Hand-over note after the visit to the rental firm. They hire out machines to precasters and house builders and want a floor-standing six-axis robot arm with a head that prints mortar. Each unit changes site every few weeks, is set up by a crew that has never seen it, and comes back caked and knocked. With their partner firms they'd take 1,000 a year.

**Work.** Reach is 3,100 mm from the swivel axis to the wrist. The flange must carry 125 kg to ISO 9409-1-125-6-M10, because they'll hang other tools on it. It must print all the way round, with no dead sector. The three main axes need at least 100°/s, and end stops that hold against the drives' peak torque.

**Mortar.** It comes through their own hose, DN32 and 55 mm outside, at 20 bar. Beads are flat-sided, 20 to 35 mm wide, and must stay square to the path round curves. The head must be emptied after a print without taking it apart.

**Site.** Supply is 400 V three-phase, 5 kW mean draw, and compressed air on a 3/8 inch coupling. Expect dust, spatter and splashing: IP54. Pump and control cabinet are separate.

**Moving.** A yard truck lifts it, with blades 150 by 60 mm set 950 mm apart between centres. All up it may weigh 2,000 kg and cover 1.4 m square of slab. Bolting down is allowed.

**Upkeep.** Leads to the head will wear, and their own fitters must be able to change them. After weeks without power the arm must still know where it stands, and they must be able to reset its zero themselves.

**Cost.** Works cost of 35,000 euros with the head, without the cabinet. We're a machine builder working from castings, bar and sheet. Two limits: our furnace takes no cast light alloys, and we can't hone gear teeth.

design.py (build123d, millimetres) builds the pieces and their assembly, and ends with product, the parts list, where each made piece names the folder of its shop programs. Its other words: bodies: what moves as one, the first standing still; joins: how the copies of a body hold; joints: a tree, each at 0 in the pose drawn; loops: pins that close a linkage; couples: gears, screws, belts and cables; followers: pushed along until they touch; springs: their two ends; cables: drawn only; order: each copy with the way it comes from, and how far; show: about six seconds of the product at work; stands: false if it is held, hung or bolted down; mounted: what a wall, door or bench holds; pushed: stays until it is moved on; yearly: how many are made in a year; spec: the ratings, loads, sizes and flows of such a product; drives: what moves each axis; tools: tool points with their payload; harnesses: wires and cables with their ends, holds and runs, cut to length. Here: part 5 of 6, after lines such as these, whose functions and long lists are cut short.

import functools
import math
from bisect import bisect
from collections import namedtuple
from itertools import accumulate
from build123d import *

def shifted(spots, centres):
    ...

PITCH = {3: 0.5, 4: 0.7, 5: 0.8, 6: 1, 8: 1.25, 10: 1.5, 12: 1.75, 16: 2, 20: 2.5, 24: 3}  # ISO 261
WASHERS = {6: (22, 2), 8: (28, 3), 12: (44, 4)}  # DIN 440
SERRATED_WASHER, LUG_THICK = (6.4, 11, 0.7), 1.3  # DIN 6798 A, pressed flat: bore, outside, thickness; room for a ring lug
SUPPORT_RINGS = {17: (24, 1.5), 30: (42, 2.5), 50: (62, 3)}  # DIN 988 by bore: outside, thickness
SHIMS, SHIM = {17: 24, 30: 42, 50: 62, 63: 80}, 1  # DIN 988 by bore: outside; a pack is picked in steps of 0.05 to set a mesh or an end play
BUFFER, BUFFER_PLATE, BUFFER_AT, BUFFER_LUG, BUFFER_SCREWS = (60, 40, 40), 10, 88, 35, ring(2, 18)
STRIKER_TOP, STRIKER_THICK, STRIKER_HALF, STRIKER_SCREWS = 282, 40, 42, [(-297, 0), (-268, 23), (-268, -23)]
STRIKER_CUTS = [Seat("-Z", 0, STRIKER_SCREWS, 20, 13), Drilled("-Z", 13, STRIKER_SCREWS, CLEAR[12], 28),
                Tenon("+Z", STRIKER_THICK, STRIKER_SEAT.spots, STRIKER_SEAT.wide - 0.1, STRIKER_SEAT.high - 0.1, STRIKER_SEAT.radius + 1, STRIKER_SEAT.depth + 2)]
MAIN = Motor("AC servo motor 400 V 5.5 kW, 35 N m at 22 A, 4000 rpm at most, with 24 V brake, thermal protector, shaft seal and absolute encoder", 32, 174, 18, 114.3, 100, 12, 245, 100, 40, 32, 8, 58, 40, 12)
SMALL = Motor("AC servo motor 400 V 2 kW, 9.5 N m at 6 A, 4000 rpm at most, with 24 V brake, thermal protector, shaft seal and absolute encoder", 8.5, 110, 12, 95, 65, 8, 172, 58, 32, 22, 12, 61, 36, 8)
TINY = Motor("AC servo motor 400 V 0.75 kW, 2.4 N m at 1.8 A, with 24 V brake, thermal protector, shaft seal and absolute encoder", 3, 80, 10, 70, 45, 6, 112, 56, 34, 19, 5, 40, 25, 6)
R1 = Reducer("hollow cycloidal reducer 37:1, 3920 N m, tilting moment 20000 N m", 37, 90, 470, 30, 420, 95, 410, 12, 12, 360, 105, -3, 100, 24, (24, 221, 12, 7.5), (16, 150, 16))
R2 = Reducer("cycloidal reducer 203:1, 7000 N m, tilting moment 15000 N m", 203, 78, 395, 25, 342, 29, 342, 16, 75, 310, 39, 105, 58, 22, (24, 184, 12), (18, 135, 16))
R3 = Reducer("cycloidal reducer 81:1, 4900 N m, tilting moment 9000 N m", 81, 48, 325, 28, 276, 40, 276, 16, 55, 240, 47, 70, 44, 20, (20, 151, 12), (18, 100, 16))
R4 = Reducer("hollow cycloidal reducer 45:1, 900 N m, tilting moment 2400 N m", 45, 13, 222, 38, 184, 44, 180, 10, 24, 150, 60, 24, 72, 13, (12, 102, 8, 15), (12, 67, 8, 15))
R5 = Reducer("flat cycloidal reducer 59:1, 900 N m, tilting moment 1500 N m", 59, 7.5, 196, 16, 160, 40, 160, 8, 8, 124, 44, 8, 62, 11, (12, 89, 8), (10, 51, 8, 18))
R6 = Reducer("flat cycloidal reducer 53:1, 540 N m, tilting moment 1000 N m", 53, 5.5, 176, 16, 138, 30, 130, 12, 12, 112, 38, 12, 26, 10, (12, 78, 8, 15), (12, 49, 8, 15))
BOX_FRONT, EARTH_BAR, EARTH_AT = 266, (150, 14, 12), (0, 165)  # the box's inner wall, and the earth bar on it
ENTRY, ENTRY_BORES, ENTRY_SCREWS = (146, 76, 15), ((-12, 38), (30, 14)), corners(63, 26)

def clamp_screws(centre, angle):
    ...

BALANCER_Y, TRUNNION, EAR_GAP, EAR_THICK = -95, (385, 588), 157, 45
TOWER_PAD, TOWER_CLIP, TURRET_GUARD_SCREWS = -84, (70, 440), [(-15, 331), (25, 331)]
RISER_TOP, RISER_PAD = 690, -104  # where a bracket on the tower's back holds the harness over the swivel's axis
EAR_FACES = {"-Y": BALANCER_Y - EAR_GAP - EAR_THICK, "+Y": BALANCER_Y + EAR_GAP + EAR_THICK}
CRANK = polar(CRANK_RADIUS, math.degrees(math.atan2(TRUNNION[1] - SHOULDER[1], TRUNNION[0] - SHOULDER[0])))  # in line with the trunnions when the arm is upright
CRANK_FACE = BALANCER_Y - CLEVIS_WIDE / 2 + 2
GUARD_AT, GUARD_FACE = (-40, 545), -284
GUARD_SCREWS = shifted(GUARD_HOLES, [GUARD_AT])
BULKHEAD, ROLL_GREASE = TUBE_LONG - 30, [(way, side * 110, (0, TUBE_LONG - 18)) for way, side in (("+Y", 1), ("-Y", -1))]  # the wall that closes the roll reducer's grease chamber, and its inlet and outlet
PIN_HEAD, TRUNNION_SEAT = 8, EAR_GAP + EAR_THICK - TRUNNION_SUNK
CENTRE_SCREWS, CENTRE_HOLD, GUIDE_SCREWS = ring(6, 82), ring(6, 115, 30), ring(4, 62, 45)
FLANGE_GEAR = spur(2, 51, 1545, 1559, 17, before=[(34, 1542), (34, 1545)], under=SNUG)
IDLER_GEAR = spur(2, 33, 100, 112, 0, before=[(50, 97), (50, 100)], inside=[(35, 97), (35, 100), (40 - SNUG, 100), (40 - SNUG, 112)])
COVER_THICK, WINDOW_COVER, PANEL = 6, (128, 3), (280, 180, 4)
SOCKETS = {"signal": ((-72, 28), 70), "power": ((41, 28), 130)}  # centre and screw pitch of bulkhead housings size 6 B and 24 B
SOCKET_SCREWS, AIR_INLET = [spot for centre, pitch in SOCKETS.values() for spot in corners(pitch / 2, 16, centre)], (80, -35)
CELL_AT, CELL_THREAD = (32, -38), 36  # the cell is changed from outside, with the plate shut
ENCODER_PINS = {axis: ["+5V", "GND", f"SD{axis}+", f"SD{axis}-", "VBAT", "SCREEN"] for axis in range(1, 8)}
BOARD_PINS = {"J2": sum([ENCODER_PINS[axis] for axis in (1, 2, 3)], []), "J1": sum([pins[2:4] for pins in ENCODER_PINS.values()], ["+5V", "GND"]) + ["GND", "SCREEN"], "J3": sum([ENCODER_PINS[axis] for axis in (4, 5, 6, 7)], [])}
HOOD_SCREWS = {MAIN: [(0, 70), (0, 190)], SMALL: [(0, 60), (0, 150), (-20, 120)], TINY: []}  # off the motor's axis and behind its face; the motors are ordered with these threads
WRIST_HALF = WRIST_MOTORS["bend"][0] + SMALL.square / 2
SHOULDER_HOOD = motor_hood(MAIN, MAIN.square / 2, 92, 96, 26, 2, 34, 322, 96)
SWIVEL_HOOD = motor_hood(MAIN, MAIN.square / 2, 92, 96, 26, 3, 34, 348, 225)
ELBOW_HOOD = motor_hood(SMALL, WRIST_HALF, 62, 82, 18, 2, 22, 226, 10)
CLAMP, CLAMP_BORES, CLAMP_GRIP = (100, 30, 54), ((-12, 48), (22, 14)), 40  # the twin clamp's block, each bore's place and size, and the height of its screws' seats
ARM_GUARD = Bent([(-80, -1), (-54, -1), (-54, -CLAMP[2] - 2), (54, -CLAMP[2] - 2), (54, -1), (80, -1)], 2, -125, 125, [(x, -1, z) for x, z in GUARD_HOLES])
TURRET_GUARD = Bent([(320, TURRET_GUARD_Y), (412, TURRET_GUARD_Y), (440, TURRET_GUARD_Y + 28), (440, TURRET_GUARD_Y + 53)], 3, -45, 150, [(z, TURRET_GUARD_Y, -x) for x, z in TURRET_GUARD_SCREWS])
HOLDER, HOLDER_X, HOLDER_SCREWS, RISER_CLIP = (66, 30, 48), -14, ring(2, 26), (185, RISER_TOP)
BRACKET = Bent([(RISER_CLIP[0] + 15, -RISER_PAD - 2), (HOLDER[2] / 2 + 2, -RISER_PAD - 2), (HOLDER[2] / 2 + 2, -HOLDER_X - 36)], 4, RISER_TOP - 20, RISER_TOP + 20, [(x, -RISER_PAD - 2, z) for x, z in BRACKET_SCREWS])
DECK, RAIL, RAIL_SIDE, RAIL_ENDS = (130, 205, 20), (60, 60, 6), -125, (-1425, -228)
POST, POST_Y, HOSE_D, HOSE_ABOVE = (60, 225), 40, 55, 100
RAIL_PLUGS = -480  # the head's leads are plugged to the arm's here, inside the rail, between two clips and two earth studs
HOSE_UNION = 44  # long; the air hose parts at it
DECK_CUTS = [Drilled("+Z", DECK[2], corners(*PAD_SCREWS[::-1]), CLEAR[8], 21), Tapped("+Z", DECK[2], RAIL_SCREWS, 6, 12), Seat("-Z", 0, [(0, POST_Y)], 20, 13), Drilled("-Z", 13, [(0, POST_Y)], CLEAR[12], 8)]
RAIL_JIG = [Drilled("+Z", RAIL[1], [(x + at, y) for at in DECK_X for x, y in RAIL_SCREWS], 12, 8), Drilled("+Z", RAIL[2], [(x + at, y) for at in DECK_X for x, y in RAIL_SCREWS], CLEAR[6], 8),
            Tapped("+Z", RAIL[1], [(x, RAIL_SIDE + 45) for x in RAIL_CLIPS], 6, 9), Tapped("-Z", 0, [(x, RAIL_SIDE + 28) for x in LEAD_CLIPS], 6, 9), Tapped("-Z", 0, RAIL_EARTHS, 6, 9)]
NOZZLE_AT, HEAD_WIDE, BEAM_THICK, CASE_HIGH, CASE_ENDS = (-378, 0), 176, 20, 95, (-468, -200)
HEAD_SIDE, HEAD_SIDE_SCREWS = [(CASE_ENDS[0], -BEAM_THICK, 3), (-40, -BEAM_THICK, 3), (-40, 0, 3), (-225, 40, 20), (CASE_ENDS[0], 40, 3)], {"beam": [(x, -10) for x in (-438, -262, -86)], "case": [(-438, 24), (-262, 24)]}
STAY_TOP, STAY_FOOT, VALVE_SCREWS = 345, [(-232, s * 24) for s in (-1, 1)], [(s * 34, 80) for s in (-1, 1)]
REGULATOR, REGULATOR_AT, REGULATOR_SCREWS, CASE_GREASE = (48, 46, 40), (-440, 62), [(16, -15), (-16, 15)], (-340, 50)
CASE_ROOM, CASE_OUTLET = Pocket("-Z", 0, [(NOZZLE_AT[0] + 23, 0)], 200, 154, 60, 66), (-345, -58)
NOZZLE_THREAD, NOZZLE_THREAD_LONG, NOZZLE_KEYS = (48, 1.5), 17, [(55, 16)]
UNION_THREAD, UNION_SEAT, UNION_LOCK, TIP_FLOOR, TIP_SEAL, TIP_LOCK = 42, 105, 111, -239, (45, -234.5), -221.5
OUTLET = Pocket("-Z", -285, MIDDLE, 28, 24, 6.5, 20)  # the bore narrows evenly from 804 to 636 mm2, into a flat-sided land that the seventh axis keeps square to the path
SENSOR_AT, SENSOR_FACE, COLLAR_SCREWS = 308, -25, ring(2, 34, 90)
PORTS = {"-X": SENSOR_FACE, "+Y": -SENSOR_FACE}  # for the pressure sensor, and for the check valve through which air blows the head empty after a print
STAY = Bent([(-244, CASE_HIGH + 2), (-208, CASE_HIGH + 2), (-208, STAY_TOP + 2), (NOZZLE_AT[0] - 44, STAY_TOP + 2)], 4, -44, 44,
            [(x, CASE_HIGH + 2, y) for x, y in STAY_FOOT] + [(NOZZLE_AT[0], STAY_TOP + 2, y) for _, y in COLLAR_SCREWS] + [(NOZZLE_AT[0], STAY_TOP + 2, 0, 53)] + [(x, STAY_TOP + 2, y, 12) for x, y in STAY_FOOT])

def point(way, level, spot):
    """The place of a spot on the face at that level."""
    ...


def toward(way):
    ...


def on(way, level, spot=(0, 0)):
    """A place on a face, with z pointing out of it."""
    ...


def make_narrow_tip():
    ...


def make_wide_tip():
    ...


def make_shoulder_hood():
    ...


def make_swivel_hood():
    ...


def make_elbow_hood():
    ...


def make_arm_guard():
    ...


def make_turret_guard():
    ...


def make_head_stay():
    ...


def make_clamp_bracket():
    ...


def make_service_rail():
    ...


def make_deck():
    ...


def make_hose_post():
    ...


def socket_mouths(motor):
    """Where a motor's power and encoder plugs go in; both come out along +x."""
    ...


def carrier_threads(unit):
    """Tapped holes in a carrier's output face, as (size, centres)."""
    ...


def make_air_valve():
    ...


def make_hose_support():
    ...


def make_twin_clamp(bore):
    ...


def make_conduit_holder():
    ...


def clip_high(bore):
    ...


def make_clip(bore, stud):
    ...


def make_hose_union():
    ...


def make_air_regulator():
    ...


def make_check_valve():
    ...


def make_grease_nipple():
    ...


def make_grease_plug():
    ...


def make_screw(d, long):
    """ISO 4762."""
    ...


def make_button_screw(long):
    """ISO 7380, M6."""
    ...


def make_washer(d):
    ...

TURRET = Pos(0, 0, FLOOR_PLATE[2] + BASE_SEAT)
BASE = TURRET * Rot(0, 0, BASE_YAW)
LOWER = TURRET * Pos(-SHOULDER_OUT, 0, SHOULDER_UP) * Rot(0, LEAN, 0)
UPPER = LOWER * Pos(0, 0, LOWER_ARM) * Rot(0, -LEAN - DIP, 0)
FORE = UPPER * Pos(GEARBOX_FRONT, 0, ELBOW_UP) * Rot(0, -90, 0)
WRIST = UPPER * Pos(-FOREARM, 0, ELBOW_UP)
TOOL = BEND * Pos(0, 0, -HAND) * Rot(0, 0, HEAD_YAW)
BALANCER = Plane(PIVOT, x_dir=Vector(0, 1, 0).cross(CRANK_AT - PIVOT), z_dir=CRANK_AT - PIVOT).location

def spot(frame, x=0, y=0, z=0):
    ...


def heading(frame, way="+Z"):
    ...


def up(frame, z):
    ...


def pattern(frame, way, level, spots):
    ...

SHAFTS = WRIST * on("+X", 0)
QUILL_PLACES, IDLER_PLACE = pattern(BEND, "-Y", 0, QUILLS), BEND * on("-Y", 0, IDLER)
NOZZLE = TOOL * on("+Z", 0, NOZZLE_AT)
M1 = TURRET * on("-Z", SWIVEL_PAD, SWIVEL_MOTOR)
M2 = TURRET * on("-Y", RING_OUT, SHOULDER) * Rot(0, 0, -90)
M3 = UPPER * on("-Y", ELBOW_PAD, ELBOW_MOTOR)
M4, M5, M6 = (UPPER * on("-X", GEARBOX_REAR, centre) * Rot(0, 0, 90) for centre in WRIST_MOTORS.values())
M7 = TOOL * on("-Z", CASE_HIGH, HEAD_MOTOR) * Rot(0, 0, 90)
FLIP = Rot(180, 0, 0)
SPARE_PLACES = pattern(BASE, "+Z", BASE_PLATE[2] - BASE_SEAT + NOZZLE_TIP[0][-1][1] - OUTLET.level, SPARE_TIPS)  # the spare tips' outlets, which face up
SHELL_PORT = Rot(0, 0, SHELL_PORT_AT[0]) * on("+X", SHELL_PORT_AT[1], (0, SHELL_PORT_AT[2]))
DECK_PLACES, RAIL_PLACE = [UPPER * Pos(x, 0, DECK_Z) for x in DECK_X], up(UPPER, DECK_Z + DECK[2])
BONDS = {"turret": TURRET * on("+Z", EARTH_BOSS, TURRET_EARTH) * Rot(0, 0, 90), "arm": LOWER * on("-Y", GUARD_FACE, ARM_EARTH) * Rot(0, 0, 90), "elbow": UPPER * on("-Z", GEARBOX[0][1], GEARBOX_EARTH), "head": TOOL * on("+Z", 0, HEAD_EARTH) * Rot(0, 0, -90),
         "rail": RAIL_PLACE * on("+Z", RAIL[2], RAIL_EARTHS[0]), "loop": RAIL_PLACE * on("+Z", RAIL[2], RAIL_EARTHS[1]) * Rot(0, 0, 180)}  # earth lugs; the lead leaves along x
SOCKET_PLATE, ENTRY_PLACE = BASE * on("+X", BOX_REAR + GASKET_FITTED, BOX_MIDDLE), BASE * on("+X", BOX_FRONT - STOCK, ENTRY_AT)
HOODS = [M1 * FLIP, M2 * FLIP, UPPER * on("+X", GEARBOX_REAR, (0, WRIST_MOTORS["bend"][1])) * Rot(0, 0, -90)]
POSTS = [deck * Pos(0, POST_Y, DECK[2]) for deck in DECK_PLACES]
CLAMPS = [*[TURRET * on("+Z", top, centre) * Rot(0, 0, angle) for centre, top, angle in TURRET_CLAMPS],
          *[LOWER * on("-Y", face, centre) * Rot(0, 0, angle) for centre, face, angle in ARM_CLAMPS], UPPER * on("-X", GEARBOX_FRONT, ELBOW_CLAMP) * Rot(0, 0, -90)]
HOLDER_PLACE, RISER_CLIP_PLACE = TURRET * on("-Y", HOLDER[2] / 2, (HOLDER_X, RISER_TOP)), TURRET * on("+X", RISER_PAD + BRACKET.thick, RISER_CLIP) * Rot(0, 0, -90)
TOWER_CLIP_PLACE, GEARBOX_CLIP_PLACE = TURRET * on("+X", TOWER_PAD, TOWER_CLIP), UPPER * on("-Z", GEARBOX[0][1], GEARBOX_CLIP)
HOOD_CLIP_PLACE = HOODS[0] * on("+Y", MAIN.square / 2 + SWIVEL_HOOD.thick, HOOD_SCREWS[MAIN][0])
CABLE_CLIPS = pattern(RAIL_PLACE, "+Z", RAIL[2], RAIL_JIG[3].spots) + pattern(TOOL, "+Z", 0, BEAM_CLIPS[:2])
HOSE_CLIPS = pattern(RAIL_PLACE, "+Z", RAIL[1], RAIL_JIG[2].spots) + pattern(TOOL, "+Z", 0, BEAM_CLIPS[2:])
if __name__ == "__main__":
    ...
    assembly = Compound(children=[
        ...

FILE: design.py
        NOZZLE * on("+Y", PORTS["+Y"], (0, SENSOR_AT)) * make_check_valve(),  # Check valve-1
        TOOL * on("+Z", CASE_HIGH, REGULATOR_AT) * make_air_regulator(),  # Air regulator-1
        TOOL * on("-Y", 0) * make_head_stay(),  # Head stay-1
        *[place * make_button_screw(16) for place in pattern(TOOL, "+Z", CASE_HIGH + STAY.thick, STAY_FOOT) + pattern(NOZZLE, "+Z", STAY_TOP + STAY.thick, COLLAR_SCREWS)],  # Button screw M6x16
        TOOL * Pos(CASE_ENDS[0], 0, 0) * make_air_valve(),  # Air valve-1
        *[place * make_screw(6, 30) for place in pattern(TOOL, "-X", CASE_ENDS[0] - 20, VALVE_SCREWS)],  # Screw M6x30
        # Rail, posts, clamps and covers
        *[place * make_deck() for place in DECK_PLACES],  # Deck
        *[place * make_screw(8, 30) for place in [screw for deck in DECK_PLACES for screw in pattern(deck, "+Z", DECK[2], DECK_CUTS[0].spots)]],  # Screw M8x30
        *[place * make_hose_post() for place in POSTS],  # Hose post
        *[place * make_screw(12, 30) for place in [deck * on("-Z", DECK_CUTS[3].level, (0, POST_Y)) for deck in DECK_PLACES]],  # Screw M12x30
        *[place * make_hose_support() for place in [up(post, POST[1]) for post in POSTS]],  # Hose support
        RAIL_PLACE * make_service_rail(),  # Service rail-1
        *[place * make_button_screw(16) for place in pattern(RAIL_PLACE, "+Z", RAIL[2], RAIL_JIG[1].spots)],  # Button screw M6x16
        TURRET * Rot(0, 0, 90) * make_clamp_bracket(),  # Clamp bracket-1
        HOLDER_PLACE * make_conduit_holder(),  # Conduit holder-1
        *[place * make_screw(6, 50) for place in pattern(HOLDER_PLACE, "+Z", HOLDER[2] - 8, HOLDER_SCREWS)],  # Screw M6x50
        RISER_CLIP_PLACE * make_clip(38, 6),  # Cable clip 38-1
        TOWER_CLIP_PLACE * make_clip(32, 6),  # Cable clip 32-1
        HOOD_CLIP_PLACE * make_clip(18, 10),  # Cable clip 18-1
        GEARBOX_CLIP_PLACE * make_clip(28, 6),  # Cable clip 28-1
        *[place * make_clip(14, 6) for place in CABLE_CLIPS[:4] + HOSE_CLIPS[:3:2] + CABLE_CLIPS[4:] + HOSE_CLIPS[3:]],  # Cable clip 14
        HOSE_CLIPS[1] * make_hose_union(),  # Hose union-1
        CLAMPS[0] * make_twin_clamp(32),  # Twin clamp 32-1
        *[place * make_twin_clamp(48) for place in CLAMPS[1:]],  # Twin clamp 48
        *[place * make_screw(6, 50) for clamp in CLAMPS for place in pattern(clamp, "+Z", CLAMP_GRIP, clamp_screws((0, 0), 0))],  # Screw M6x50
        HOODS[0] * make_swivel_hood(),  # Swivel hood-1
        *[place * make_button_screw(10) for place in pattern(HOODS[0], "+Y", MAIN.square / 2 + SWIVEL_HOOD.thick, HOOD_SCREWS[MAIN][1:])],  # Button screw M6x10
        *[place * make_button_screw(10) for place in pattern(HOODS[0], "-Y", -MAIN.square / 2 - SWIVEL_HOOD.thick, HOOD_SCREWS[MAIN])],  # Button screw M6x10
        HOODS[1] * make_shoulder_hood(),  # Shoulder hood-1
        *[place * make_button_screw(10) for place in pattern(HOODS[1], "+Y", MAIN.square / 2 + SHOULDER_HOOD.thick, HOOD_SCREWS[MAIN])],  # Button screw M6x10
        *[place * make_button_screw(10) for place in pattern(HOODS[1], "-Y", -MAIN.square / 2 - SHOULDER_HOOD.thick, HOOD_SCREWS[MAIN])],  # Button screw M6x10
        HOODS[2] * make_elbow_hood(),  # Elbow hood-1
        *[place * make_button_screw(10) for place in pattern(HOODS[2], "+Y", WRIST_HALF + ELBOW_HOOD.thick, HOOD_SCREWS[SMALL])],  # Button screw M6x10
        *[place * make_button_screw(10) for place in pattern(HOODS[2], "-Y", -WRIST_HALF - ELBOW_HOOD.thick, HOOD_SCREWS[SMALL])],  # Button screw M6x10
        LOWER * Pos(GUARD_AT[0], GUARD_FACE, GUARD_AT[1]) * make_arm_guard(),  # Arm guard-1
        *[place * make_button_screw(12) for place in pattern(LOWER, "-Y", GUARD_FACE - ARM_GUARD.thick, GUARD_SCREWS)],  # Button screw M6x12
        TURRET * Rot(0, -90, 0) * make_turret_guard(),  # Turret guard-1
        *[place * make_button_screw(12) for place in pattern(TURRET, "-Y", EAR_FACES["-Y"] - TURRET_GUARD.thick, TURRET_GUARD_SCREWS)],  # Button screw M6x12
        # Screws of the striker, the regulator, the flange gear, the idler and the head's sides; grease points of the balancer, the roll reducer and the head
        *[place * make_screw(12, 45) for place in pattern(TURRET, "-Z", STRIKER_TOP - STRIKER_THICK + STRIKER_CUTS[0].depth, STRIKER_SCREWS)],  # Screw M12x45
        *[place * make_screw(6, 50) for place in pattern(TOOL, "+Z", CASE_HIGH + REGULATOR[2], shifted(REGULATOR_SCREWS, [REGULATOR_AT]))],  # Screw M6x50
        up(SHAFTS, FLANGE_GEAR.end) * make_washer(6),  # Washer 6-3
        up(SHAFTS, FLANGE_GEAR.end + WASHERS[6][1]) * make_button_screw(16),  # Button screw M6x16-9
        up(IDLER_PLACE, IDLER_GEAR.end + WASHERS[6][1]) * make_button_screw(12),  # Button screw M6x12-25
        *[place * make_button_screw(16) for way, side in (("-Y", -1), ("+Y", 1)) for place in pattern(TOOL, way, side * (HEAD_WIDE / 2 + COVER_THICK), sum(HEAD_SIDE_SCREWS.values(), []))],  # Button screw M6x16
        *[place * make_grease_nipple() for place in [TURRET * on(way, BALANCER_Y + side * (TRUNNION_SEAT + PIN_HEAD), TRUNNION) for way, side in (("-Y", -1), ("+Y", 1))]],  # Grease nipple
        *[place * make_grease_nipple() for place in [LOWER * on("-Y", CRANK_FACE - PIN_HEAD, CRANK), FORE * on(*ROLL_GREASE[0]), TOOL * on("+Y", HEAD_WIDE / 2, CASE_GREASE)]],  # Grease nipple
        FORE * on(*ROLL_GREASE[1]) * make_grease_plug(),  # Grease plug-6
        TOOL * on("+Z", CASE_HIGH, CASE_OUTLET) * make_grease_plug(),  # Grease plug-7
        BALANCER * SHELL_PORT * make_grease_plug(),  # Grease plug-8
        # Spare tips
        up(SPARE_PLACES[0], OUTLET.level) * FLIP * make_narrow_tip(),  # Narrow tip-1
        up(SPARE_PLACES[1], OUTLET.level) * FLIP * make_wide_tip(),  # Wide tip-1
        *[place * make_washer(12) for place in SPARE_PLACES],  # Washer 12
        *[place * make_screw(12, 90) for place in [up(spare, WASHERS[12][1]) for spare in SPARE_PLACES]],  # Screw M12x90
    ])


# ================================================================ The product
# The foundry delivers the A356 castings solution-treated and aged to T6; the shop's furnace takes no cast alloy, so their programs list no such step
IRON, A356, S235, S355, DC01, C45 = "ductile iron", "aluminium A356", "mild steel S235", "structural steel S355", "steel DC01", "steel C45"
GEAR_STEEL, STAINLESS, ALU = "case-hardening steel 16MnCr5", "stainless steel 304", "aluminium 6061-T6"
BLUE, GREY, BLACK, PRIMER, RED = "#2438a6 paint", "#3a3a3c paint", "black paint", "#6a655c paint", "#a51c24 plastic"
STEEL, BLACKENED, ZINC, ANODISED, RUBBER = "steel", "blackened steel", "zinc steel", "anodised aluminium", "black rubber"


def made(folder, material, finish, **more):
    return {"folder": folder, "material": material, "finish": finish, **more}


def bought(name, finish, **more):
    return {"bought": name, "finish": finish, **more}


def each(name, first, last):
    return [f"{name}-{k}" for k in range(first, last + 1)]


def bearing(size, number):
    return [f"Bearing {size} {part} ring-{number}" for part in ("inner", "outer")]


def thread(male, d, start, end, pitch=None):
    return {"male": male, "d": d, "pitch": pitch or PITCH[d], "from": list(start), "to": list(end)}


def pipe_thread(male, start, end, d=NOZZLE_THREAD[0]):
    return thread(male, d, (0, 0, start), (0, 0, end), NOZZLE_THREAD[1])


def carrier_holes(unit):
    return [thread(False, d, (x, y, unit.out), (x, y, unit.out - 10 - d)) for d, spots in carrier_threads(unit) for x, y in spots]


def hood_holes(motor):
    return [thread(False, 6, (x, side * motor.square / 2, -z), (x, side * (motor.square / 2 - 11), -z)) for side in (-1, 1) for x, z in HOOD_SCREWS[motor]]


def hinge(name, parent, child, frame, way="+Z", **more):
    return {"name": name, "type": "hinge", "on": parent, "moves": child, "at": spot(frame), "axis": heading(frame, way), **more}


def spindle(name, parent, frame, way="+Z"):
    return hinge(name, parent, name, frame, way)


def geared(follows, drive, ratio, *between, **more):
    return {"follows": follows, "drive": drive, "ratio": ratio, "between": list(between), **more}


def drive(joint, by, rated, peak, speed, **more):
    return {"joint": joint, "by": by, "rated": rated, "peak": peak, "speed": speed, "brake": True, **more}


def put(copies, frame=None, way="+Z", travel=120):
    return {"put": copies, **({"from": heading(frame, way), "travel": travel} if frame else {})}


def led_in(copies, frame, *moves):
    return {"put": copies, "path": [list(Vector(heading(frame, way)) * far) for way, far in moves]}


def from_the_side(screws, frame, way, spots, lift):
    """Screws under an overhang come in radially, one by one, and are then run home."""
    return [led_in([screw], frame * Plane((0, 0, 0), x_dir=point(way, 0, centre), z_dir=toward(way)).location, ("+Z", lift), ("+X", 400)) for screw, centre in zip(screws, spots)]


def group(name, *steps):
    return {"group": name, "steps": list(steps)}


def motor_steps(name, frame, rotor, motor, seal, key, on_shaft, screws):
    """A motor gets its seal, key and pinion on the bench, then goes onto its pilot."""
    return [group(name, put(motor), put(seal, frame), put(key, rotor, "+X", 30), *[put([copy], frame) for copy in on_shaft]), put(["@" + name], frame, "-Z", 400), put(screws, frame, "-Z", 300)]


def quill_steps(name, frame, quill, seal, front, shaft, rear, shims, keys, mitre, gear):
    return [group(name, put(quill), put(seal, frame, "-Z"), put(front, frame, "-Z"), put(shaft, frame), put(rear, frame), put(shims[:1], frame, "-Z"), put(shims[1:], frame), put(keys, frame, "+X", 60), put(mitre, frame, "-Z"), put(gear, frame)), put(["@" + name], frame)]

# The controller stands in a cabinet of its own, with the main breaker, a fuse for each rail, seven servo amplifiers that trip on overload, the brake outputs, and the stop chain that cuts them. Its rails reach the base's two sockets:
#   400 V three-phase from one amplifier a motor: 22 A on axes 1 to 3 (6 mm2), 6 A on axes 4 to 6 (1 mm2), 1.8 A on the nozzle (0.75 mm2); power socket
#   24 V, 10 A, for seven brakes of 0.8 A, each from its own output with a 2 A fuse: a pair to each motor; power socket
#   5 V, 0.7 A, and the seven encoder inputs, which also report the motors' heat: signal socket, then the battery board, which adds the fused 3.6 V cell; one screened cable to each encoder, its screen carried through to the socket
#   24 V, 0.2 A: the pressure sensor's 4-20 mA input and the purge valve's output; signal socket, one cable each
#   Earth: the power socket's leading contact to a bar in the base; from there a core to each motor, and a bonding lead each to turret, lower arm, elbow housing and rail, and from the rail to the head, over washers that bite through the paint
# Each motor has a jacketed, screened cable, which its plug's gland seals and grips. From the base's box to a sealed boot past the swivel the jackets are stripped, and the PTFE cores lie loose in a closed conduit;
# a copper braid in it carries their screens on to the earth bar, and isn't listed
# With all seven motors at their rated current at once those cores lose 26 W a metre and run about 45 K warm, of the 160 that PTFE allows
# The conduit rises 490 mm on the swivel's axis before it is held, so 185 degrees are 380 a metre: the encoder cables bear 400 and the loose cores 930
def motor_ends(axis, frame, motor, housing, encoder, exits=(None, None)):
    sizes = {MAIN: "M40", SMALL: "M17", TINY: "M17"}[motor], "M12 8"
    return {f"{kind}{axis}": {"on": copy, "by": size, "at": spot(frame, *mouth), "out": heading(frame, "+X"), "keyed": f"axis {axis} sleeve and lead length", **({"exit": heading(frame, exit)} if exit else {})}
            for kind, copy, size, mouth, exit in zip("me", (housing, encoder), sizes, socket_mouths(motor), exits)}


def in_clamps(bore, *numbers):
    copies = ["Twin clamp 32-1", *each("Twin clamp 48", 1, 6)]
    entry = {"by": "Entry frame-1", "after": "Entry frame-1", "at": spot(ENTRY_PLACE, ENTRY_BORES[bore][0], 0, ENTRY[2] / 2), "along": heading(ENTRY_PLACE, "-Z")}
    return {"c0": entry, **{f"c{k}": {"by": copies[k - 1], "at": spot(CLAMPS[k - 1], CLAMP_BORES[bore][0], 0, CLAMP[2] / 2), "along": heading(CLAMPS[k - 1], "+Y")} for k in numbers}}


def in_clip(bore, number, frame):
    return {"by": f"Cable clip {bore}-{number}", "at": spot(frame, z=clip_high(bore)), "along": heading(frame, "+X")}


def fork(frame, way, *place):
    return {"at": spot(frame, *place), "along": heading(frame, way)}


def under_riser(by):
    return fork(TURRET, "-Z", RISER_PAD + BRACKET.thick + clip_high(ENTRY_BORES[0][1]), RISER_CLIP[0], RISER_TOP - by)


def sleeved(*via):
    return {"via": list(via), "cover": "sleeve"}


def motor_cores(axis):
    """Net, source, size and colour, and amps, in the pin order of a six-pin servo power plug: U, V, earth, brake + and -, W."""
    size, amps = (6, 22) if axis < 4 else (1, 6) if axis < 7 else (0.75, 1.8)
    u, v, w, plus, minus = ((f"{net}{axis}", f"power.{5 * axis - 5 + k}") for k, net in enumerate(("U", "V", "W", "BRAKE+", "BRAKE-"), 1))
    return [(*u, size, "black", amps), (*v, size, "brown", amps), ("PE", f"earth.{axis + 1}", size, "green-yellow", 0), (*plus, 0.5, "red", 0.8), (*minus, 0.5, "blue", 0.8), (*w, size, "grey", amps)]


def lead(net, source, to, size, colour, amps=0):
    return [net, source, to, f"{size:g} mm2 PTFE flex 600 V {colour}", amps]


def motor_cable(axis, start, first, end):
    cores = motor_cores(axis)
    size = cores[0][2]
    return {"kind": f"4x{size:g} screened PTFE robot cable with a brake pair", "d": {6: 14.5, 1: 8.6, 0.75: 8.1}[size], "from": start, "to": end,
            "cores": [[net, str(first + k), str(k), f"{colour} {own:g} mm2", amps] for k, (net, _, own, colour, amps) in enumerate(cores, 1)]}


def encoder_cable(axis, start, first, end):
    return {"kind": "6x0.14 screened robot cable, twisted pairs", "d": 4.5, "from": start, "to": end,
            "cores": [[net, str(first + k), str(k), colour, 0.1 * (k < 3)] for k, (net, colour) in enumerate(zip(ENCODER_PINS[axis], ("red", "black", "white", "green", "brown", "grey")), 1)]}


def tool_cables(sensor_start, valve_start, pins):
    """The leads of the pressure sensor and of the purge valve."""
    return [{"kind": "2x0.25 screened robot cable", "d": 4.2, "from": sensor_start, "to": "sensor", "cores": [["+24V", pins[0], "1", "brown", 0.02], ["PRESSURE", pins[1], "3", "blue", 0.02]]},
            {"kind": "2x0.25 robot cable", "d": 3.8, "from": valve_start, "to": "valve", "cores": [["PURGE", pins[2], "4", "black", 0.13], ["0V", pins[3], "3", "blue", 0.13]]}]


def rail_plug(name, way, **more):
    kind, y, z, _ = HEAD_LEADS[name]
    return {"by": kind, "body": "upper arm", "at": spot(RAIL_PLACE, RAIL_PLUGS, RAIL_SIDE + y, z), "out": heading(UPPER, way), **more}


def earth_lugs(*links):
    return {f"{link} earth": {"on": f"Earth lock washer-{k}", "by": "ring M6", "at": spot(bond, z=SERRATED_WASHER[2]), "out": heading(bond, "+X"), "row": heading(bond)}
            for k, (link, bond) in enumerate(BONDS.items(), 3) if link in links}


def at_union(way, side):
    return {"on": "Hose union-1", "by": "fitting", "at": spot(HOSE_CLIPS[1], side * HOSE_UNION / 2, 0, clip_high(14)), "out": heading(UPPER, way)}


def head_hose(name, start, end, long):
    ends = {key: {"on": copy, "by": "fitting", "at": spot(TOOL, *at), "out": heading(TOOL, way)} for key, (copy, at, way) in (("start", start), ("end", end))}
    return {"name": name, "after": "@head", "ends": ends, "runs": [["start", long, "end"]], "cables": [{"kind": "black PU hose 8x6", "d": 8, "from": "start", "to": "end"}]}


WRIST_LOOP = 1100  # so that roll and flange keep their whole ranges
HEAD_LEADS = {"m7": ("M17", 20, 19, 135), "e7": ("M12 8", 18, 42, 150), "sensor": ("M12 4", 40, 42, 150), "valve": ("M8 3", 42, 22, 160)}  # each plug pair, where it lies in the rail's section, and its free length to either clip
BOOT = (55, 50)  # from the conduit's clip to where the jackets begin, and on to the branches
ARM_BONDS = ("turret", "arm", "elbow", "rail")
HARNESSES = [
    {"name": "Arm", "after": "Screw M6x10-6",
     "ends": {
         **{name: {"on": copy, "by": "heavy-duty", "amps": amps, "at": spot(SOCKET_PLATE, *centre, PANEL[2] - 12), "out": heading(SOCKET_PLATE, "-Z"), "keyed": "coding pins"}
            for copy, amps, (name, (centre, _)) in zip(["Signal socket-1", "Power socket-1"], (10, 40), SOCKETS.items())},
         "earth": {"on": "Earth bar-1", "by": "spring", "at": spot(BASE, BOX_FRONT + SERRATED_WASHER[2] + EARTH_BAR[2], *EARTH_AT), "out": heading(BASE, "+X"), "row": heading(BASE, "+Y"), "pitch": 8},
         **earth_lugs(*ARM_BONDS),
         "cell": {"on": "Cell holder-1", "by": "lead", "at": spot(SOCKET_PLATE, *CELL_AT, PANEL[2] - 48), "out": heading(SOCKET_PLATE, "-Z")},
         "jackets": {"by": "strip", "body": "turret", **under_riser(BOOT[0])},
         **{plug: {"board": "Battery board-1", "ref": plug, "keyed": f"label {plug}"} for plug in (*BOARD_PINS, "BT1")},
         **motor_ends(1, M1, MAIN, "Main motor housing-1", "Main motor encoder-1", ("+Z", "-Y")), **motor_ends(2, M2, MAIN, "Main motor housing-2", "Main motor encoder-2"),
         **motor_ends(3, M3, MAIN, "Main motor housing-3", "Main motor encoder-3"), **motor_ends(4, M4, SMALL, "Wrist motor housing-1", "Wrist motor encoder-1", ["-Z"] * 2),
         **motor_ends(5, M5, SMALL, "Wrist motor housing-2", "Wrist motor encoder-2", ["-Z"] * 2), **motor_ends(6, M6, SMALL, "Wrist motor housing-3", "Wrist motor encoder-3", ["-Z"] * 2),
         **{name: rail_plug(name, "+X", mates=f"Head.rail {name}") for name in HEAD_LEADS}},
     "holds": {
         **in_clamps(0, *range(1, 8)), "top": {"by": "Conduit holder-1", **fork(HOLDER_PLACE, "+Y", 0, 0, HOLDER[2] / 2)},
         "riser": in_clip(38, 1, RISER_CLIP_PLACE), "tower": in_clip(32, 1, TOWER_CLIP_PLACE), "hood": in_clip(18, 1, HOOD_CLIP_PLACE), "gearbox": in_clip(28, 1, GEARBOX_CLIP_PLACE), "r1": in_clip(14, 1, CABLE_CLIPS[0]),
         "hub": under_riser(sum(BOOT)), "drum": fork(UPPER, "+X", -80, -10, 52), "rear": fork(UPPER, "+Z", 165, 0, 110)},
     "runs": [
         ["power", 150, "c0"], ["signal", 155, "c0"], ["signal", 145, "J1"], ["earth", 95, "c0"], ["cell", 145, "BT1"], sleeved("J2", 190, "c0"), sleeved("J3", 180, "c0"),
         ["hub", 270, spot(TURRET, -62, 200, 400), "turret earth"], ["c5", 100, "arm earth"], ["drum", 90, "elbow earth"], ["r1", 75, "rail earth"],
         {"via": ["c0", 830, spot(BASE, 90, -8, 96), spot(BASE, -12, 0, 185), spot(TURRET, HOLDER_X, 0, 420), "top", 360, spot(TURRET, -23, 27, 788), spot(TURRET, -65, 158, 788), "riser"], "cover": "conduit 29"},
         {"via": ["riser", BOOT[0], "jackets", BOOT[1], "hub"], "cover": "shrink"},
         sleeved("hub", 290, spot(TURRET, -60, 245, 450), "hood"), ["hood", 305, spot(TURRET, 165, 235, 405), "m1"], ["hood", 340, spot(TURRET, 165, 290, 510), "e1"],
         ["hub", 455, spot(TURRET, -190, 250, 385), "m2"], ["hub", 475, spot(TURRET, -190, 290, 420), "e2"],
         {"via": ["hub", 215, "tower", 208, "c1", 135, "c2"], "cover": "grey sleeve"},
         {"via": ["c2", 575, spot(TURRET, -200, -235, 470), spot(TURRET, -190, -260, 640), "c3", 318, "c4", 121, "c5", 252, "c6",
                  710, spot(LOWER, 45, -385, 1020), spot(UPPER, -60, -400, 20), spot(UPPER, -230, -330, 140), "c7"], "cover": "grey conduit 36"},
         sleeved("c7", 355, spot(UPPER, -300, -110, 120), spot(UPPER, -280, -40, 58), "gearbox", 81, "drum"),
         ["drum", 490, spot(UPPER, 100, 60, -10), "m3"], ["drum", 405, spot(UPPER, 80, 110, 10), "e3"], sleeved("drum", 290, spot(UPPER, 90, -5, 35), "rear"),
         *[run for axis, power, signal in ((4, 130, 130), (5, 205, 190), (6, 225, 190)) for run in (["rear", power, f"m{axis}"], ["rear", signal, f"e{axis}"])],
         {"via": ["c7", 430, spot(UPPER, -295, -145, 260), spot(UPPER, -200, -160, 335), spot(UPPER, -185, -115, 368), "r1"], "cover": "white spiral"},
         *[["r1", long, name] for name, (*_, long) in HEAD_LEADS.items()]],
     "wires": [*[lead(net, source, f"jackets.{6 * axis - 6 + k}", *rest) for axis in ENCODER_PINS for k, (net, source, *rest) in enumerate(motor_cores(axis), 1)],
               lead("PE", "power.PE", "earth.1", 6, "green-yellow"), *[lead("PE", f"earth.{k}", f"{link} earth.1", 4, "green-yellow") for k, link in enumerate(ARM_BONDS, 9)],
               ["CELL", "cell.1", "BT1.1", "AWG24 red", 0.001], ["GND", "cell.2", "BT1.2", "AWG24 black", 0.001]],
     "cables": [*[motor_cable(axis, "jackets", 6 * axis - 6, f"m{axis}") for axis in ENCODER_PINS],
                *[encoder_cable(axis, *(("J2", 6 * axis - 6) if axis < 4 else ("J3", 6 * axis - 24)), f"e{axis}") for axis in ENCODER_PINS],
                {"kind": "18x0.14 screened cable, twisted pairs", "d": 6.5, "from": "signal", "to": "J1",
                 "cores": [[net, str(k), str(k), ("green", "white")[k % 2], 0.7 * (k < 3)] for k, net in enumerate(BOARD_PINS["J1"], 1)]},
                *tool_cables("signal", "signal", ("19", "20", "21", "22"))]},
    # The loop to the head wears first, and is changed from the rail on
    {"name": "Head", "after": "Screw M6x10-6",
     "ends": {**{f"rail {name}": rail_plug(name, "-X", mates=f"Arm.{name}") for name in HEAD_LEADS}, **earth_lugs("loop", "head"),
              **motor_ends(7, M7, TINY, "Nozzle motor housing-1", "Nozzle motor encoder-1", ["-Y"] * 2),
              "sensor": {"on": "Pressure sensor-1", "by": "M12 4", "at": spot(NOZZLE, -106, 0, SENSOR_AT), "out": heading(NOZZLE, "-X"), "exit": [0, 0, -1]},
              "valve": {"on": "Air valve-1", "by": "M8 3", "at": spot(TOOL, CASE_ENDS[0] - 44, -26, 42), "out": heading(TOOL, "-Y")}},
     "holds": {name: in_clip(14, k, frame) for name, k, frame in zip(("r2", "r3", "r4", "h1", "h2"), (2, 3, 4, 7, 8), CABLE_CLIPS[1:])},
     "runs": [*[[f"rail {name}", long, "r2"] for name, (*_, long) in HEAD_LEADS.items()], ["loop earth", 80, "r2"], ["h2", 56, "head earth"],
              {"via": ["r2", 161, "r3", 567, "r4", WRIST_LOOP, spot(WRIST, 220, -150, 70), spot(WRIST, 300, -170, -170), spot(TOOL, 440, -150, 30), "h1", 252, spot(TOOL, 0, -102, 22), "h2"], "cover": "white spiral"},
              ["h2", 250, spot(TOOL, -215, -105, 100), "m7"], ["h2", 290, spot(TOOL, -205, -110, 130), "e7"],
              ["h2", 570, spot(TOOL, -200, -100, 48), spot(TOOL, -260, -102, 60), spot(TOOL, -470, -70, 150), "sensor"],
              ["h2", 460, spot(TOOL, -200, -104, 46), spot(TOOL, -300, -114, 40), spot(TOOL, -470, -106, 42), "valve"]],
     "wires": [lead("PE", "loop earth.1", "head earth.1", 4, "green-yellow")],
     "cables": [motor_cable(7, "rail m7", 0, "m7"), encoder_cable(7, "rail e7", 0, "e7"), *tool_cables("rail sensor", "rail valve", ("1", "3", "4", "3"))]},
    {"name": "Purge air", "after": "Arm guard-1",
     "ends": {"inlet": {"on": "Air inlet-1", "by": "fitting", "at": spot(SOCKET_PLATE, *AIR_INLET, PANEL[2] - 16), "out": heading(SOCKET_PLATE, "-Z")}, "union": at_union("+X", 1)},
     "holds": {**in_clamps(1, 1, 2, 3, 6, 7), "r1": in_clip(14, 5, HOSE_CLIPS[0])},
     "runs": [["inlet", 162, "c0", 700, spot(BASE, 100, 30, 100), spot(BASE, 18, 22, 180), spot(TURRET, 24, 8, 360), "c1", 178, "c2", 575, spot(TURRET, -175, -275, 480), spot(TURRET, -160, -280, 640), "c3",
               690, spot(LOWER, -25, -354, 420), spot(LOWER, -25, -354, 670), "c6", 790, spot(LOWER, 75, -400, 1030), spot(UPPER, -40, -415, 50), spot(UPPER, -220, -330, 180), "c7",
               400, spot(UPPER, -285, -160, 290), spot(UPPER, -150, -170, 350), spot(UPPER, -170, -110, 425), "r1", 500, "union"]],
     "cables": [{"kind": "red PU hose 14x10", "d": 14, "from": "inlet", "to": "union"}]},
    {"name": "Head air", "after": "Arm guard-1",
     "ends": {"union": at_union("-X", -1), "valve": {"on": "Air valve-1", "by": "fitting", "at": spot(TOOL, CASE_ENDS[0] - 44, 40, 42), "out": heading(TOOL, "+Y")}},
     "holds": {name: in_clip(14, k, frame) for name, k, frame in zip(("r4", "h1", "h2"), (6, 9, 10), HOSE_CLIPS[2:])},
     "runs": [["union", 545, "r4"], {"via": ["r4", WRIST_LOOP, spot(WRIST, 200, 10, 170), spot(WRIST, 240, 170, -80), spot(TOOL, 360, 100, 40), "h1"], "cover": "white spiral"},
              ["h1", 252, spot(TOOL, 0, 102, 22), "h2", 490, spot(TOOL, -195, 100, 48), spot(TOOL, -280, 110, 52), spot(TOOL, -470, 128, 42), "valve"]],
     "cables": [{"kind": "red PU hose 14x10", "d": 14, "from": "union", "to": "valve"}]},
    head_hose("Valve to regulator", ("Air valve-1", (CASE_ENDS[0] - 50, 0, 70), "+Z"), ("Air regulator-1", (REGULATOR_AT[0] - REGULATOR[0] / 2, REGULATOR_AT[1], CASE_HIGH + 26), "-X"), 120),
    head_hose("Regulator to inlet", ("Air regulator-1", (REGULATOR_AT[0] + REGULATOR[0] / 2, REGULATOR_AT[1], CASE_HIGH + 26), "+X"), ("Check valve-1", (NOZZLE_AT[0], PORTS["+Y"] + 38, SENSOR_AT), "+Y"), 250),
]

product = {
    "name": "Six-axis long-reach arm with a mortar print head",
    "yearly": 1000,
    "pieces": {
        "Floor plate": made("floor_plate", S235, PRIMER),
        "Anchor": bought("chemical anchor M20 with nut and washer", ZINC, material="steel"),
        "Base plate": made("base_plate", S235, PRIMER),
        "Base dowel": bought("ISO2338 20x50", STEEL),
        "Base": made("base", IRON, GREY),
        "Screw M20x60": bought("ISO4762 M20x60", BLACKENED),
        "Pocket foot": made("pocket_foot", S355, BLACK),
        "Fork pocket": made("fork_pocket", S355, BLACK),
        "Screw M16x60": bought("ISO4762 M16x60", BLACKENED),
        "Socket plate": made("socket_plate", DC01, GREY),
        "Panel gasket": made("panel_gasket", "rubber NBR", RUBBER),
        "Entry frame": bought("split cable entry frame with gasket and grommets for a conduit NW29 and a 14 mm hose, IP65", "black plastic", material="plastic"),
        "Screw M6x25": bought("ISO4762 M6x25", ZINC),
        "Button screw M6x12": bought("ISO7380 M6x12", ZINC),
        "Signal socket": bought("heavy-duty bulkhead connector size 6 B, 24 contacts, 250 V 10 A", "grey paint", material="aluminium"),
        "Power socket": bought("heavy-duty bulkhead connector size 24 B, modular: 9 contacts of 40 A, 26 of 16 A and leading earth, 500 V", "grey paint", material="aluminium"),
        "Earth lock washer": bought("serrated lock washer DIN 6798 A 6.4", ZINC, material="steel"),
        "Screw M6x12": bought("ISO4762 M6x12", ZINC),
        "Screw M6x10": bought("ISO4762 M6x10", ZINC),
        "Earth bar": bought("earth terminal bar, 12 push-in clamps for 0.5 to 6 mm2", "brass", material="brass"),
        "Clamp bracket": made("clamp_bracket", DC01, GREY),
        "Stop toggle": made("stop_toggle", C45, BLACKENED),
        "Toggle pin": made("toggle_pin", "alloy steel 42CrMo4", BLACKENED),
        "Swivel buffer": bought("polyurethane buffer 60 x 40 x 30, 95 Shore A, on a 10 mm steel plate with two M8 threads", RUBBER, material="rubber",
                                threads=[thread(False, 8, (x, y, 0), (x, y, BUFFER_PLATE + 2)) for x, y in BUFFER_SCREWS]),
        "Screw M8x45": bought("ISO4762 M8x45", BLACKENED),
        "Striker": made("striker", C45, BLACKENED),
        "Cell holder": bought("panel cell holder with screw cap and leads, with lithium cell ER26500 3.6 V 8.5 Ah", "black plastic", material="plastic", grams=80, threads=[thread(True, CELL_THREAD, (0, 0, 0), (0, 0, -14), 1.5)]),
        "Holder nut": bought("lock nut M36x1.5", "black plastic", material="plastic", threads=[thread(False, CELL_THREAD, (0, 0, 0), (0, 0, 6), 1.5)]),
        "Screw M4x8": bought("ISO4762 M4x8", ZINC),
        "Air inlet": bought("self-sealing bulkhead air coupling, 3/8 inch", "brass", material="brass", threads=[thread(True, 20, (0, 0, 0), (0, 0, -16), 1)]),
        "Air inlet nut": bought("lock nut M20x1", "brass", material="brass", threads=[thread(False, 20, (0, 0, 0), (0, 0, 6), 1)]),
        "Standoff": bought("STANDOFF M3x10", ZINC),
        "Battery board": made("battery_board", "FR4", "green"),
        "Screw M3x6": bought("ISO4762 M3x6", ZINC),
        "Swivel reducer case": bought(R1.name, BLACKENED, material="steel", grams=300 * R1.kg),
        "Swivel reducer carrier": bought(R1.name, BLACKENED, material="steel", grams=610 * R1.kg, threads=carrier_holes(R1)),
        "Swivel reducer input": bought(R1.name, STEEL, material="steel", threads=[thread(False, 8, (x, y, -23), (x, y, -5)) for x, y in CENTRE_SCREWS]),
        "Swivel reducer bearing": bought(R1.name, STEEL, material="steel"),
        "Swivel reducer seal": bought(R1.name, RUBBER, material="rubber FKM"),
        "O-ring 407": bought("ORING 407x2", RUBBER, material="rubber NBR"),
        "O-ring 104": bought("ORING 104x2", RUBBER, material="rubber NBR"),
        "Screw M16x50": bought("ISO4762 M16x50", BLACKENED),
        "Screw M12x50": bought("ISO4762 M12x50", BLACKENED),
        "Cable tube": made("cable_tube", S235, BLACKENED),
        "Tube mouth": made("tube_mouth", "acetal (POM)", "black plastic"),
        "Screw M6x20": bought("ISO4762 M6x20", ZINC),
        "Centre gear": made("centre_gear", GEAR_STEEL, STEEL),
        "Screw M8x25": bought("ISO4762 M8x25", BLACKENED),
        "Bearing 6824 inner ring": bought("deep groove ball bearing 6824", STEEL, material="steel"),
        "Bearing 6824 outer ring": bought("deep groove ball bearing 6824", STEEL, material="steel"),
        "Turret": made("turret", IRON, BLUE),
        "Tube lip seal": bought("shaft seal DIN 3760 100x120x12", RUBBER, material="rubber FKM"),
        "Main motor housing": bought(MAIN.name, BLACK, material="aluminium", grams=280 * MAIN.kg, threads=hood_holes(MAIN)),
        "Main motor stator": bought(MAIN.name, "copper", material="steel", grams=360 * MAIN.kg),
        "Main motor rotor": bought(MAIN.name, STEEL, material="steel", grams=230 * MAIN.kg, threads=[thread(False, MAIN.end_screw, (0, 0, MAIN.end), (0, 0, MAIN.end - 30))]),
        "Main motor brake": bought(MAIN.name, STEEL, material="steel", grams=100 * MAIN.kg),
        "Main motor encoder": bought(MAIN.name, RED, material="plastic", grams=20 * MAIN.kg),
        "Main motor bearing": bought(MAIN.name, STEEL, material="steel"),
        "O-ring 118": bought("ORING 118x2", RUBBER, material="rubber NBR"),
        "Key 10x40": bought("parallel key DIN 6885 A 10x8x40", STEEL, material="steel"),
        "Screw M12x35": bought("ISO4762 M12x35", BLACKENED),
        "Swivel pinion": made("swivel_pinion", GEAR_STEEL, STEEL),
        "Washer 12": bought("large washer DIN 440 for M12", ZINC, material="steel"),
        "Screw M12x30": bought("ISO4762 M12x30", BLACKENED),
        "Grease nipple": bought("grease nipple DIN 71412 M8", ZINC, material="steel", threads=[thread(True, 8, (0, 0, 0), (0, 0, -5.5))]),
        "Grease plug": bought("hexagon socket plug M8, sealant-coated", ZINC, material="steel", threads=[thread(True, 8, (0, 0, 0), (0, 0, -6))]),
        "Shoulder reducer case": bought(R2.name, BLUE, material="steel", grams=150 * R2.kg),
        "Shoulder reducer carrier": bought(R2.name, BLUE, material="steel", grams=760 * R2.kg, threads=carrier_holes(R2)),
        "Shoulder reducer input": bought(R2.name, STEEL, material="steel"),
        "Shoulder reducer bearing": bought(R2.name, STEEL, material="steel"),
        "Shoulder reducer seal": bought(R2.name, RUBBER, material="rubber FKM"),
        "O-ring 339": bought("ORING 339x2", RUBBER, material="rubber NBR"),
        "Screw M12x45": bought("ISO4762 M12x45", BLACKENED),
        "Screw M16x65": bought("ISO4762 M16x65", BLACKENED),
        "Input lip seal": bought("shaft seal DIN 3760 55x80x12", RUBBER, material="rubber FKM"),
        "Lower arm": made("lower_arm", IRON, BLUE),
        "Window cover": made("window_cover", DC01, BLUE),
        "Sealing cap": bought("ribbed sealing cap for a 50 mm bore", "black plastic", material="plastic"),
        "Stop pad": bought("polyurethane buffer 50 x 12, 95 Shore A, on a steel disc with M10 stud", RUBBER, material="rubber", threads=[thread(True, 10, (0, 0, 0), (0, 0, -16))]),
        "Balancer shell": made("balancer_shell", IRON, BLUE),
        "End plate": made("end_plate", S235, BLUE),
        "Screw M16x55": bought("ISO4762 M16x55", BLACKENED),
        "Rod bush": made("rod_bush", "phosphor bronze", "bronze"),
        "Rod wiper": bought("metal-cased rod wiper 40x50x7/10", RUBBER, material="rubber NBR"),
        "Outer spring": made("outer_spring", "spring steel", BLACK),
        "Middle spring": made("middle_spring", "spring steel", BLACK),
        "Inner spring": made("inner_spring", "spring steel", BLACK),
        "Spring plate": made("spring_plate", C45, BLACKENED),
        "Balancer rod": made("balancer_rod", "hardened shaft steel", "chrome"),
        "Screw M20x45": bought("ISO4762 M20x45", BLACKENED),
        "Rod stud": bought("ROD M20x70", STEEL),
        "Rod eye": made("rod_eye", C45, BLACKENED),
        "Needle bearing": bought("drawn cup needle bearing HK4020-2RS, sealed", STEEL, material="steel"),
        "Trunnion pin": made("trunnion_pin", GEAR_STEEL, BLACKENED),
        "Screw M8x20": bought("ISO4762 M8x20", BLACKENED),
        "Crank pin": made("crank_pin", GEAR_STEEL, BLACKENED),
        "Screw M6x16": bought("ISO4762 M6x16", ZINC),
        "Elbow reducer case": bought(R3.name, BLUE, material="steel", grams=220 * R3.kg),
        "Elbow reducer carrier": bought(R3.name, BLUE, material="steel", grams=690 * R3.kg, threads=carrier_holes(R3)),
        "Elbow reducer input": bought(R3.name, STEEL, material="steel", threads=[thread(False, 12, (0, 0, -114), (0, 0, -84))]),
        "Elbow reducer bearing": bought(R3.name, STEEL, material="steel"),
        "Elbow reducer seal": bought(R3.name, RUBBER, material="rubber FKM"),
        "O-ring 273": bought("ORING 273x2", RUBBER, material="rubber NBR"),
        "O-ring 170": bought("ORING 170x2", RUBBER, material="rubber NBR"),
        "Screw M16x70": bought("ISO4762 M16x70", BLACKENED),
        "Elbow gear": made("elbow_gear", GEAR_STEEL, STEEL),
        "Elbow housing": made("elbow_housing", A356, BLUE),
        "Eyebolt": bought("lifting eyebolt DIN 580 M10", BLACKENED, material="steel", threads=[thread(True, 10, (0, 0, 0), (0, 0, -17))]),
        "Elbow pinion": made("elbow_pinion", GEAR_STEEL, STEEL),
        "Wrist motor housing": bought(SMALL.name, BLACK, material="aluminium", grams=280 * SMALL.kg, threads=hood_holes(SMALL)),
        "Wrist motor stator": bought(SMALL.name, "copper", material="steel", grams=360 * SMALL.kg),
        "Wrist motor rotor": bought(SMALL.name, STEEL, material="steel", grams=230 * SMALL.kg, threads=[thread(False, SMALL.end_screw, (0, 0, SMALL.end), (0, 0, SMALL.end - 30))]),
        "Wrist motor brake": bought(SMALL.name, STEEL, material="steel", grams=100 * SMALL.kg),
        "Wrist motor encoder": bought(SMALL.name, RED, material="plastic", grams=20 * SMALL.kg),
        "Wrist motor bearing": bought(SMALL.name, STEEL, material="steel"),
        "O-ring 99": bought("ORING 99x2", RUBBER, material="rubber NBR"),
        "Key 6x36": bought("parallel key DIN 6885 A 6x6x36", STEEL, material="steel"),
        "Roll pinion": made("roll_pinion", GEAR_STEEL, STEEL),
        "Washer 8": bought("large washer DIN 440 for M8", ZINC, material="steel"),
        "Screw M8x50": bought("ISO4762 M8x50", BLACKENED),
        "Wrist pinion": made("wrist_pinion", GEAR_STEEL, STEEL),
        "Flange pinion": made("flange_pinion", GEAR_STEEL, STEEL),
        "Forearm": made("forearm", A356, BLUE),
        "Roll lip seal": bought("shaft seal DIN 3760 70x90x12", RUBBER, material="rubber FKM"),
        "Screw M10x40": bought("ISO4762 M10x40", BLACKENED),
        "Roll shaft": made("roll_shaft", C45, STEEL),
        "Roll gear": made("roll_gear", GEAR_STEEL, STEEL),
        "Key 5x32": bought("parallel key DIN 6885 A 5x5x32", STEEL, material="steel"),
        "Key 5x16": bought("parallel key DIN 6885 A 5x5x16", STEEL, material="steel"),
        "Bend shaft": made("bend_shaft", C45, STEEL),
        "Bend gear": made("bend_gear", GEAR_STEEL, STEEL),
        "Flange shaft": made("flange_shaft", C45, STEEL),
        "Flange gear": made("flange_gear", GEAR_STEEL, STEEL),
        "Key 5x14": bought("parallel key DIN 6885 A 5x5x14", STEEL, material="steel"),
        "Bend steady": made("bend_steady", "phosphor bronze", "bronze"),
        "Flange steady": made("flange_steady", "phosphor bronze", "bronze"),
        **{f"Support ring {d}": bought(f"support washer DIN 988 {d}x{outside}x{thick:g}", STEEL, material="steel") for d, (outside, thick) in SUPPORT_RINGS.items()},
        **{"Shim" + f" {d}" * (d > 17): bought(f"shim washers DIN 988 {d}x{outside}, a pack of about 1 mm", STEEL, material="steel") for d, outside in SHIMS.items()},
        "Bearing 6010 inner ring": bought("deep groove ball bearing 6010-2RS C3, sealed", STEEL, material="steel"),
        "Bearing 6010 outer ring": bought("deep groove ball bearing 6010-2RS C3, sealed", STEEL, material="steel"),
        "Bearing 6206 inner ring": bought("deep groove ball bearing 6206 C3", STEEL, material="steel"),
        "Bearing 6206 outer ring": bought("deep groove ball bearing 6206 C3", STEEL, material="steel"),
        "Bearing 6203 inner ring": bought("deep groove ball bearing 6203 C3", STEEL, material="steel"),
        "Bearing 6203 outer ring": bought("deep groove ball bearing 6203 C3", STEEL, material="steel"),
        "Roll reducer case": bought(R4.name, BLACKENED, material="steel", grams=400 * R4.kg),
        "Roll reducer carrier": bought(R4.name, BLACKENED, material="steel", grams=510 * R4.kg, threads=carrier_holes(R4)),
        "Roll reducer input": bought(R4.name, STEEL, material="steel"),
        "Roll reducer bearing": bought(R4.name, STEEL, material="steel"),
        "Roll reducer seal": bought(R4.name, RUBBER, material="rubber FKM"),
        "O-ring 177": bought("ORING 177x2", RUBBER, material="rubber NBR"),
        "O-ring 50": bought("ORING 50x2", RUBBER, material="rubber NBR"),
        "Dowel 8x24": bought("ISO2338 8x24", STEEL),
        "Screw M8x55": bought("ISO4762 M8x55", BLACKENED),
        "Screw M8x60": bought("ISO4762 M8x60", BLACKENED),
        "Wrist body": made("wrist_body", A356, BLUE),
        "Neck sleeve": made("neck_sleeve", ALU, "aluminium"),
        "Large mitre gear": made("large_mitre_gear", GEAR_STEEL, STEEL),
        "Stem mitre gear": made("stem_mitre_gear", GEAR_STEEL, STEEL),
        "Stem spacer": made("stem_spacer", C45, STEEL),
        "Nest spacer": made("nest_spacer", C45, STEEL),
        "Small mitre gear": made("small_mitre_gear", GEAR_STEEL, STEEL),
        "Nest bearing inner ring": bought("deep groove ball bearing 6203 C3", STEEL, material="steel"),
        "Nest bearing cage": bought("deep groove ball bearing 6203 C3", STEEL, material="steel"),
        "Nest bearing outer ring": bought("deep groove ball bearing 6203 C3", STEEL, material="steel"),
        "Bend reducer case": bought(R5.name, BLUE, material="steel", grams=460 * R5.kg),
        "Bend reducer carrier": bought(R5.name, BLUE, material="steel", grams=450 * R5.kg, threads=carrier_holes(R5)),
        "Bend reducer input": bought(R5.name, STEEL, material="steel"),
        "Bend reducer bearing": bought(R5.name, STEEL, material="steel"),
        "Bend reducer seal": bought(R5.name, RUBBER, material="rubber FKM"),
        "O-ring 157": bought("ORING 157x2", RUBBER, material="rubber NBR"),
        "O-ring 114": bought("ORING 114x2", RUBBER, material="rubber NBR"),
        "Screw M8x30": bought("ISO4762 M8x30", BLACKENED),
        "Bend housing": made("bend_housing", A356, BLUE),
        "Disc gasket": made("disc_gasket", "rubber NBR", RUBBER),
        "Disc cover": made("disc_cover", ALU, BLUE),
        "Screw M5x16": bought("ISO4762 M5x16", ZINC),
        "Quill": made("quill", C45, BLACKENED),
        "O-ring 53": bought("ORING 53x2", RUBBER, material="rubber NBR"),
        "Bearing 16010 inner ring": bought("deep groove ball bearing 16010 C3", STEEL, material="steel"),
        "Bearing 16010 outer ring": bought("deep groove ball bearing 16010 C3", STEEL, material="steel"),
        "Cheek lip seal": bought("shaft seal DIN 3760 56x80x8, with dust lip", RUBBER, material="rubber FKM"),
        "Cross shaft": made("cross_shaft", "alloy steel 42CrMo4", STEEL),
        "Bearing 6003 inner ring": bought("deep groove ball bearing 6003 C3", STEEL, material="steel"),
        "Bearing 6003 outer ring": bought("deep groove ball bearing 6003 C3", STEEL, material="steel"),
        "Cross gear": made("cross_gear", GEAR_STEEL, STEEL),
        "Screw M6x18": bought("ISO4762 M6x18", ZINC),
        "Idler stud": made("idler_stud", C45, BLACKENED),
        "Idler gear": made("idler_gear", GEAR_STEEL, STEEL),
        "Washer 6": bought("large washer DIN 440 for M6", ZINC, material="steel"),
        "Cheek gasket": made("cheek_gasket", "rubber NBR", RUBBER),
        "Cheek cover": made("cheek_cover", ALU, BLUE),
        "Flange reducer case": bought(R6.name, BLACKENED, material="steel", grams=370 * R6.kg),
        "Flange reducer carrier": bought(R6.name, BLACKENED, material="steel", grams=540 * R6.kg, threads=carrier_holes(R6)),
        "Flange reducer input": bought(R6.name, STEEL, material="steel"),
        "Flange reducer bearing": bought(R6.name, STEEL, material="steel"),
        "Flange reducer seal": bought(R6.name, RUBBER, material="rubber FKM"),
        "O-ring 127": bought("ORING 127x2", RUBBER, material="rubber NBR"),
        "Tool flange": made("tool_flange", "alloy steel 42CrMo4", BLACKENED),
        "Head beam": made("head_beam", ALU, ANODISED),
        "Screw M10x30": bought("ISO4762 M10x30", BLACKENED),
        "Tool dowel": bought("ISO2338 10x24", STEEL),
        "Centring ring": made("centring_ring", C45, BLACKENED),
        "Head case": made("head_case", ALU, ANODISED),
        "Case gasket": made("case_gasket", "rubber NBR", RUBBER),
        "Head side": made("head_side", ALU, ANODISED),
        "Screw M8x35": bought("ISO4762 M8x35", BLACKENED),
        "Nozzle pipe": made("nozzle_pipe", STAINLESS, "stainless steel", threads=[pipe_thread(True, 133, 117, UNION_THREAD)]),
        "Nozzle tip": made("nozzle_tip", STAINLESS, "stainless steel"),
        "Narrow tip": made("narrow_tip", STAINLESS, "stainless steel"),
        "Wide tip": made("wide_tip", STAINLESS, "stainless steel"),
        "Screw M12x90": bought("ISO4762 M12x90", ZINC),
        "O-ring 42": bought("ORING 42x2", RUBBER, material="rubber EPDM"),
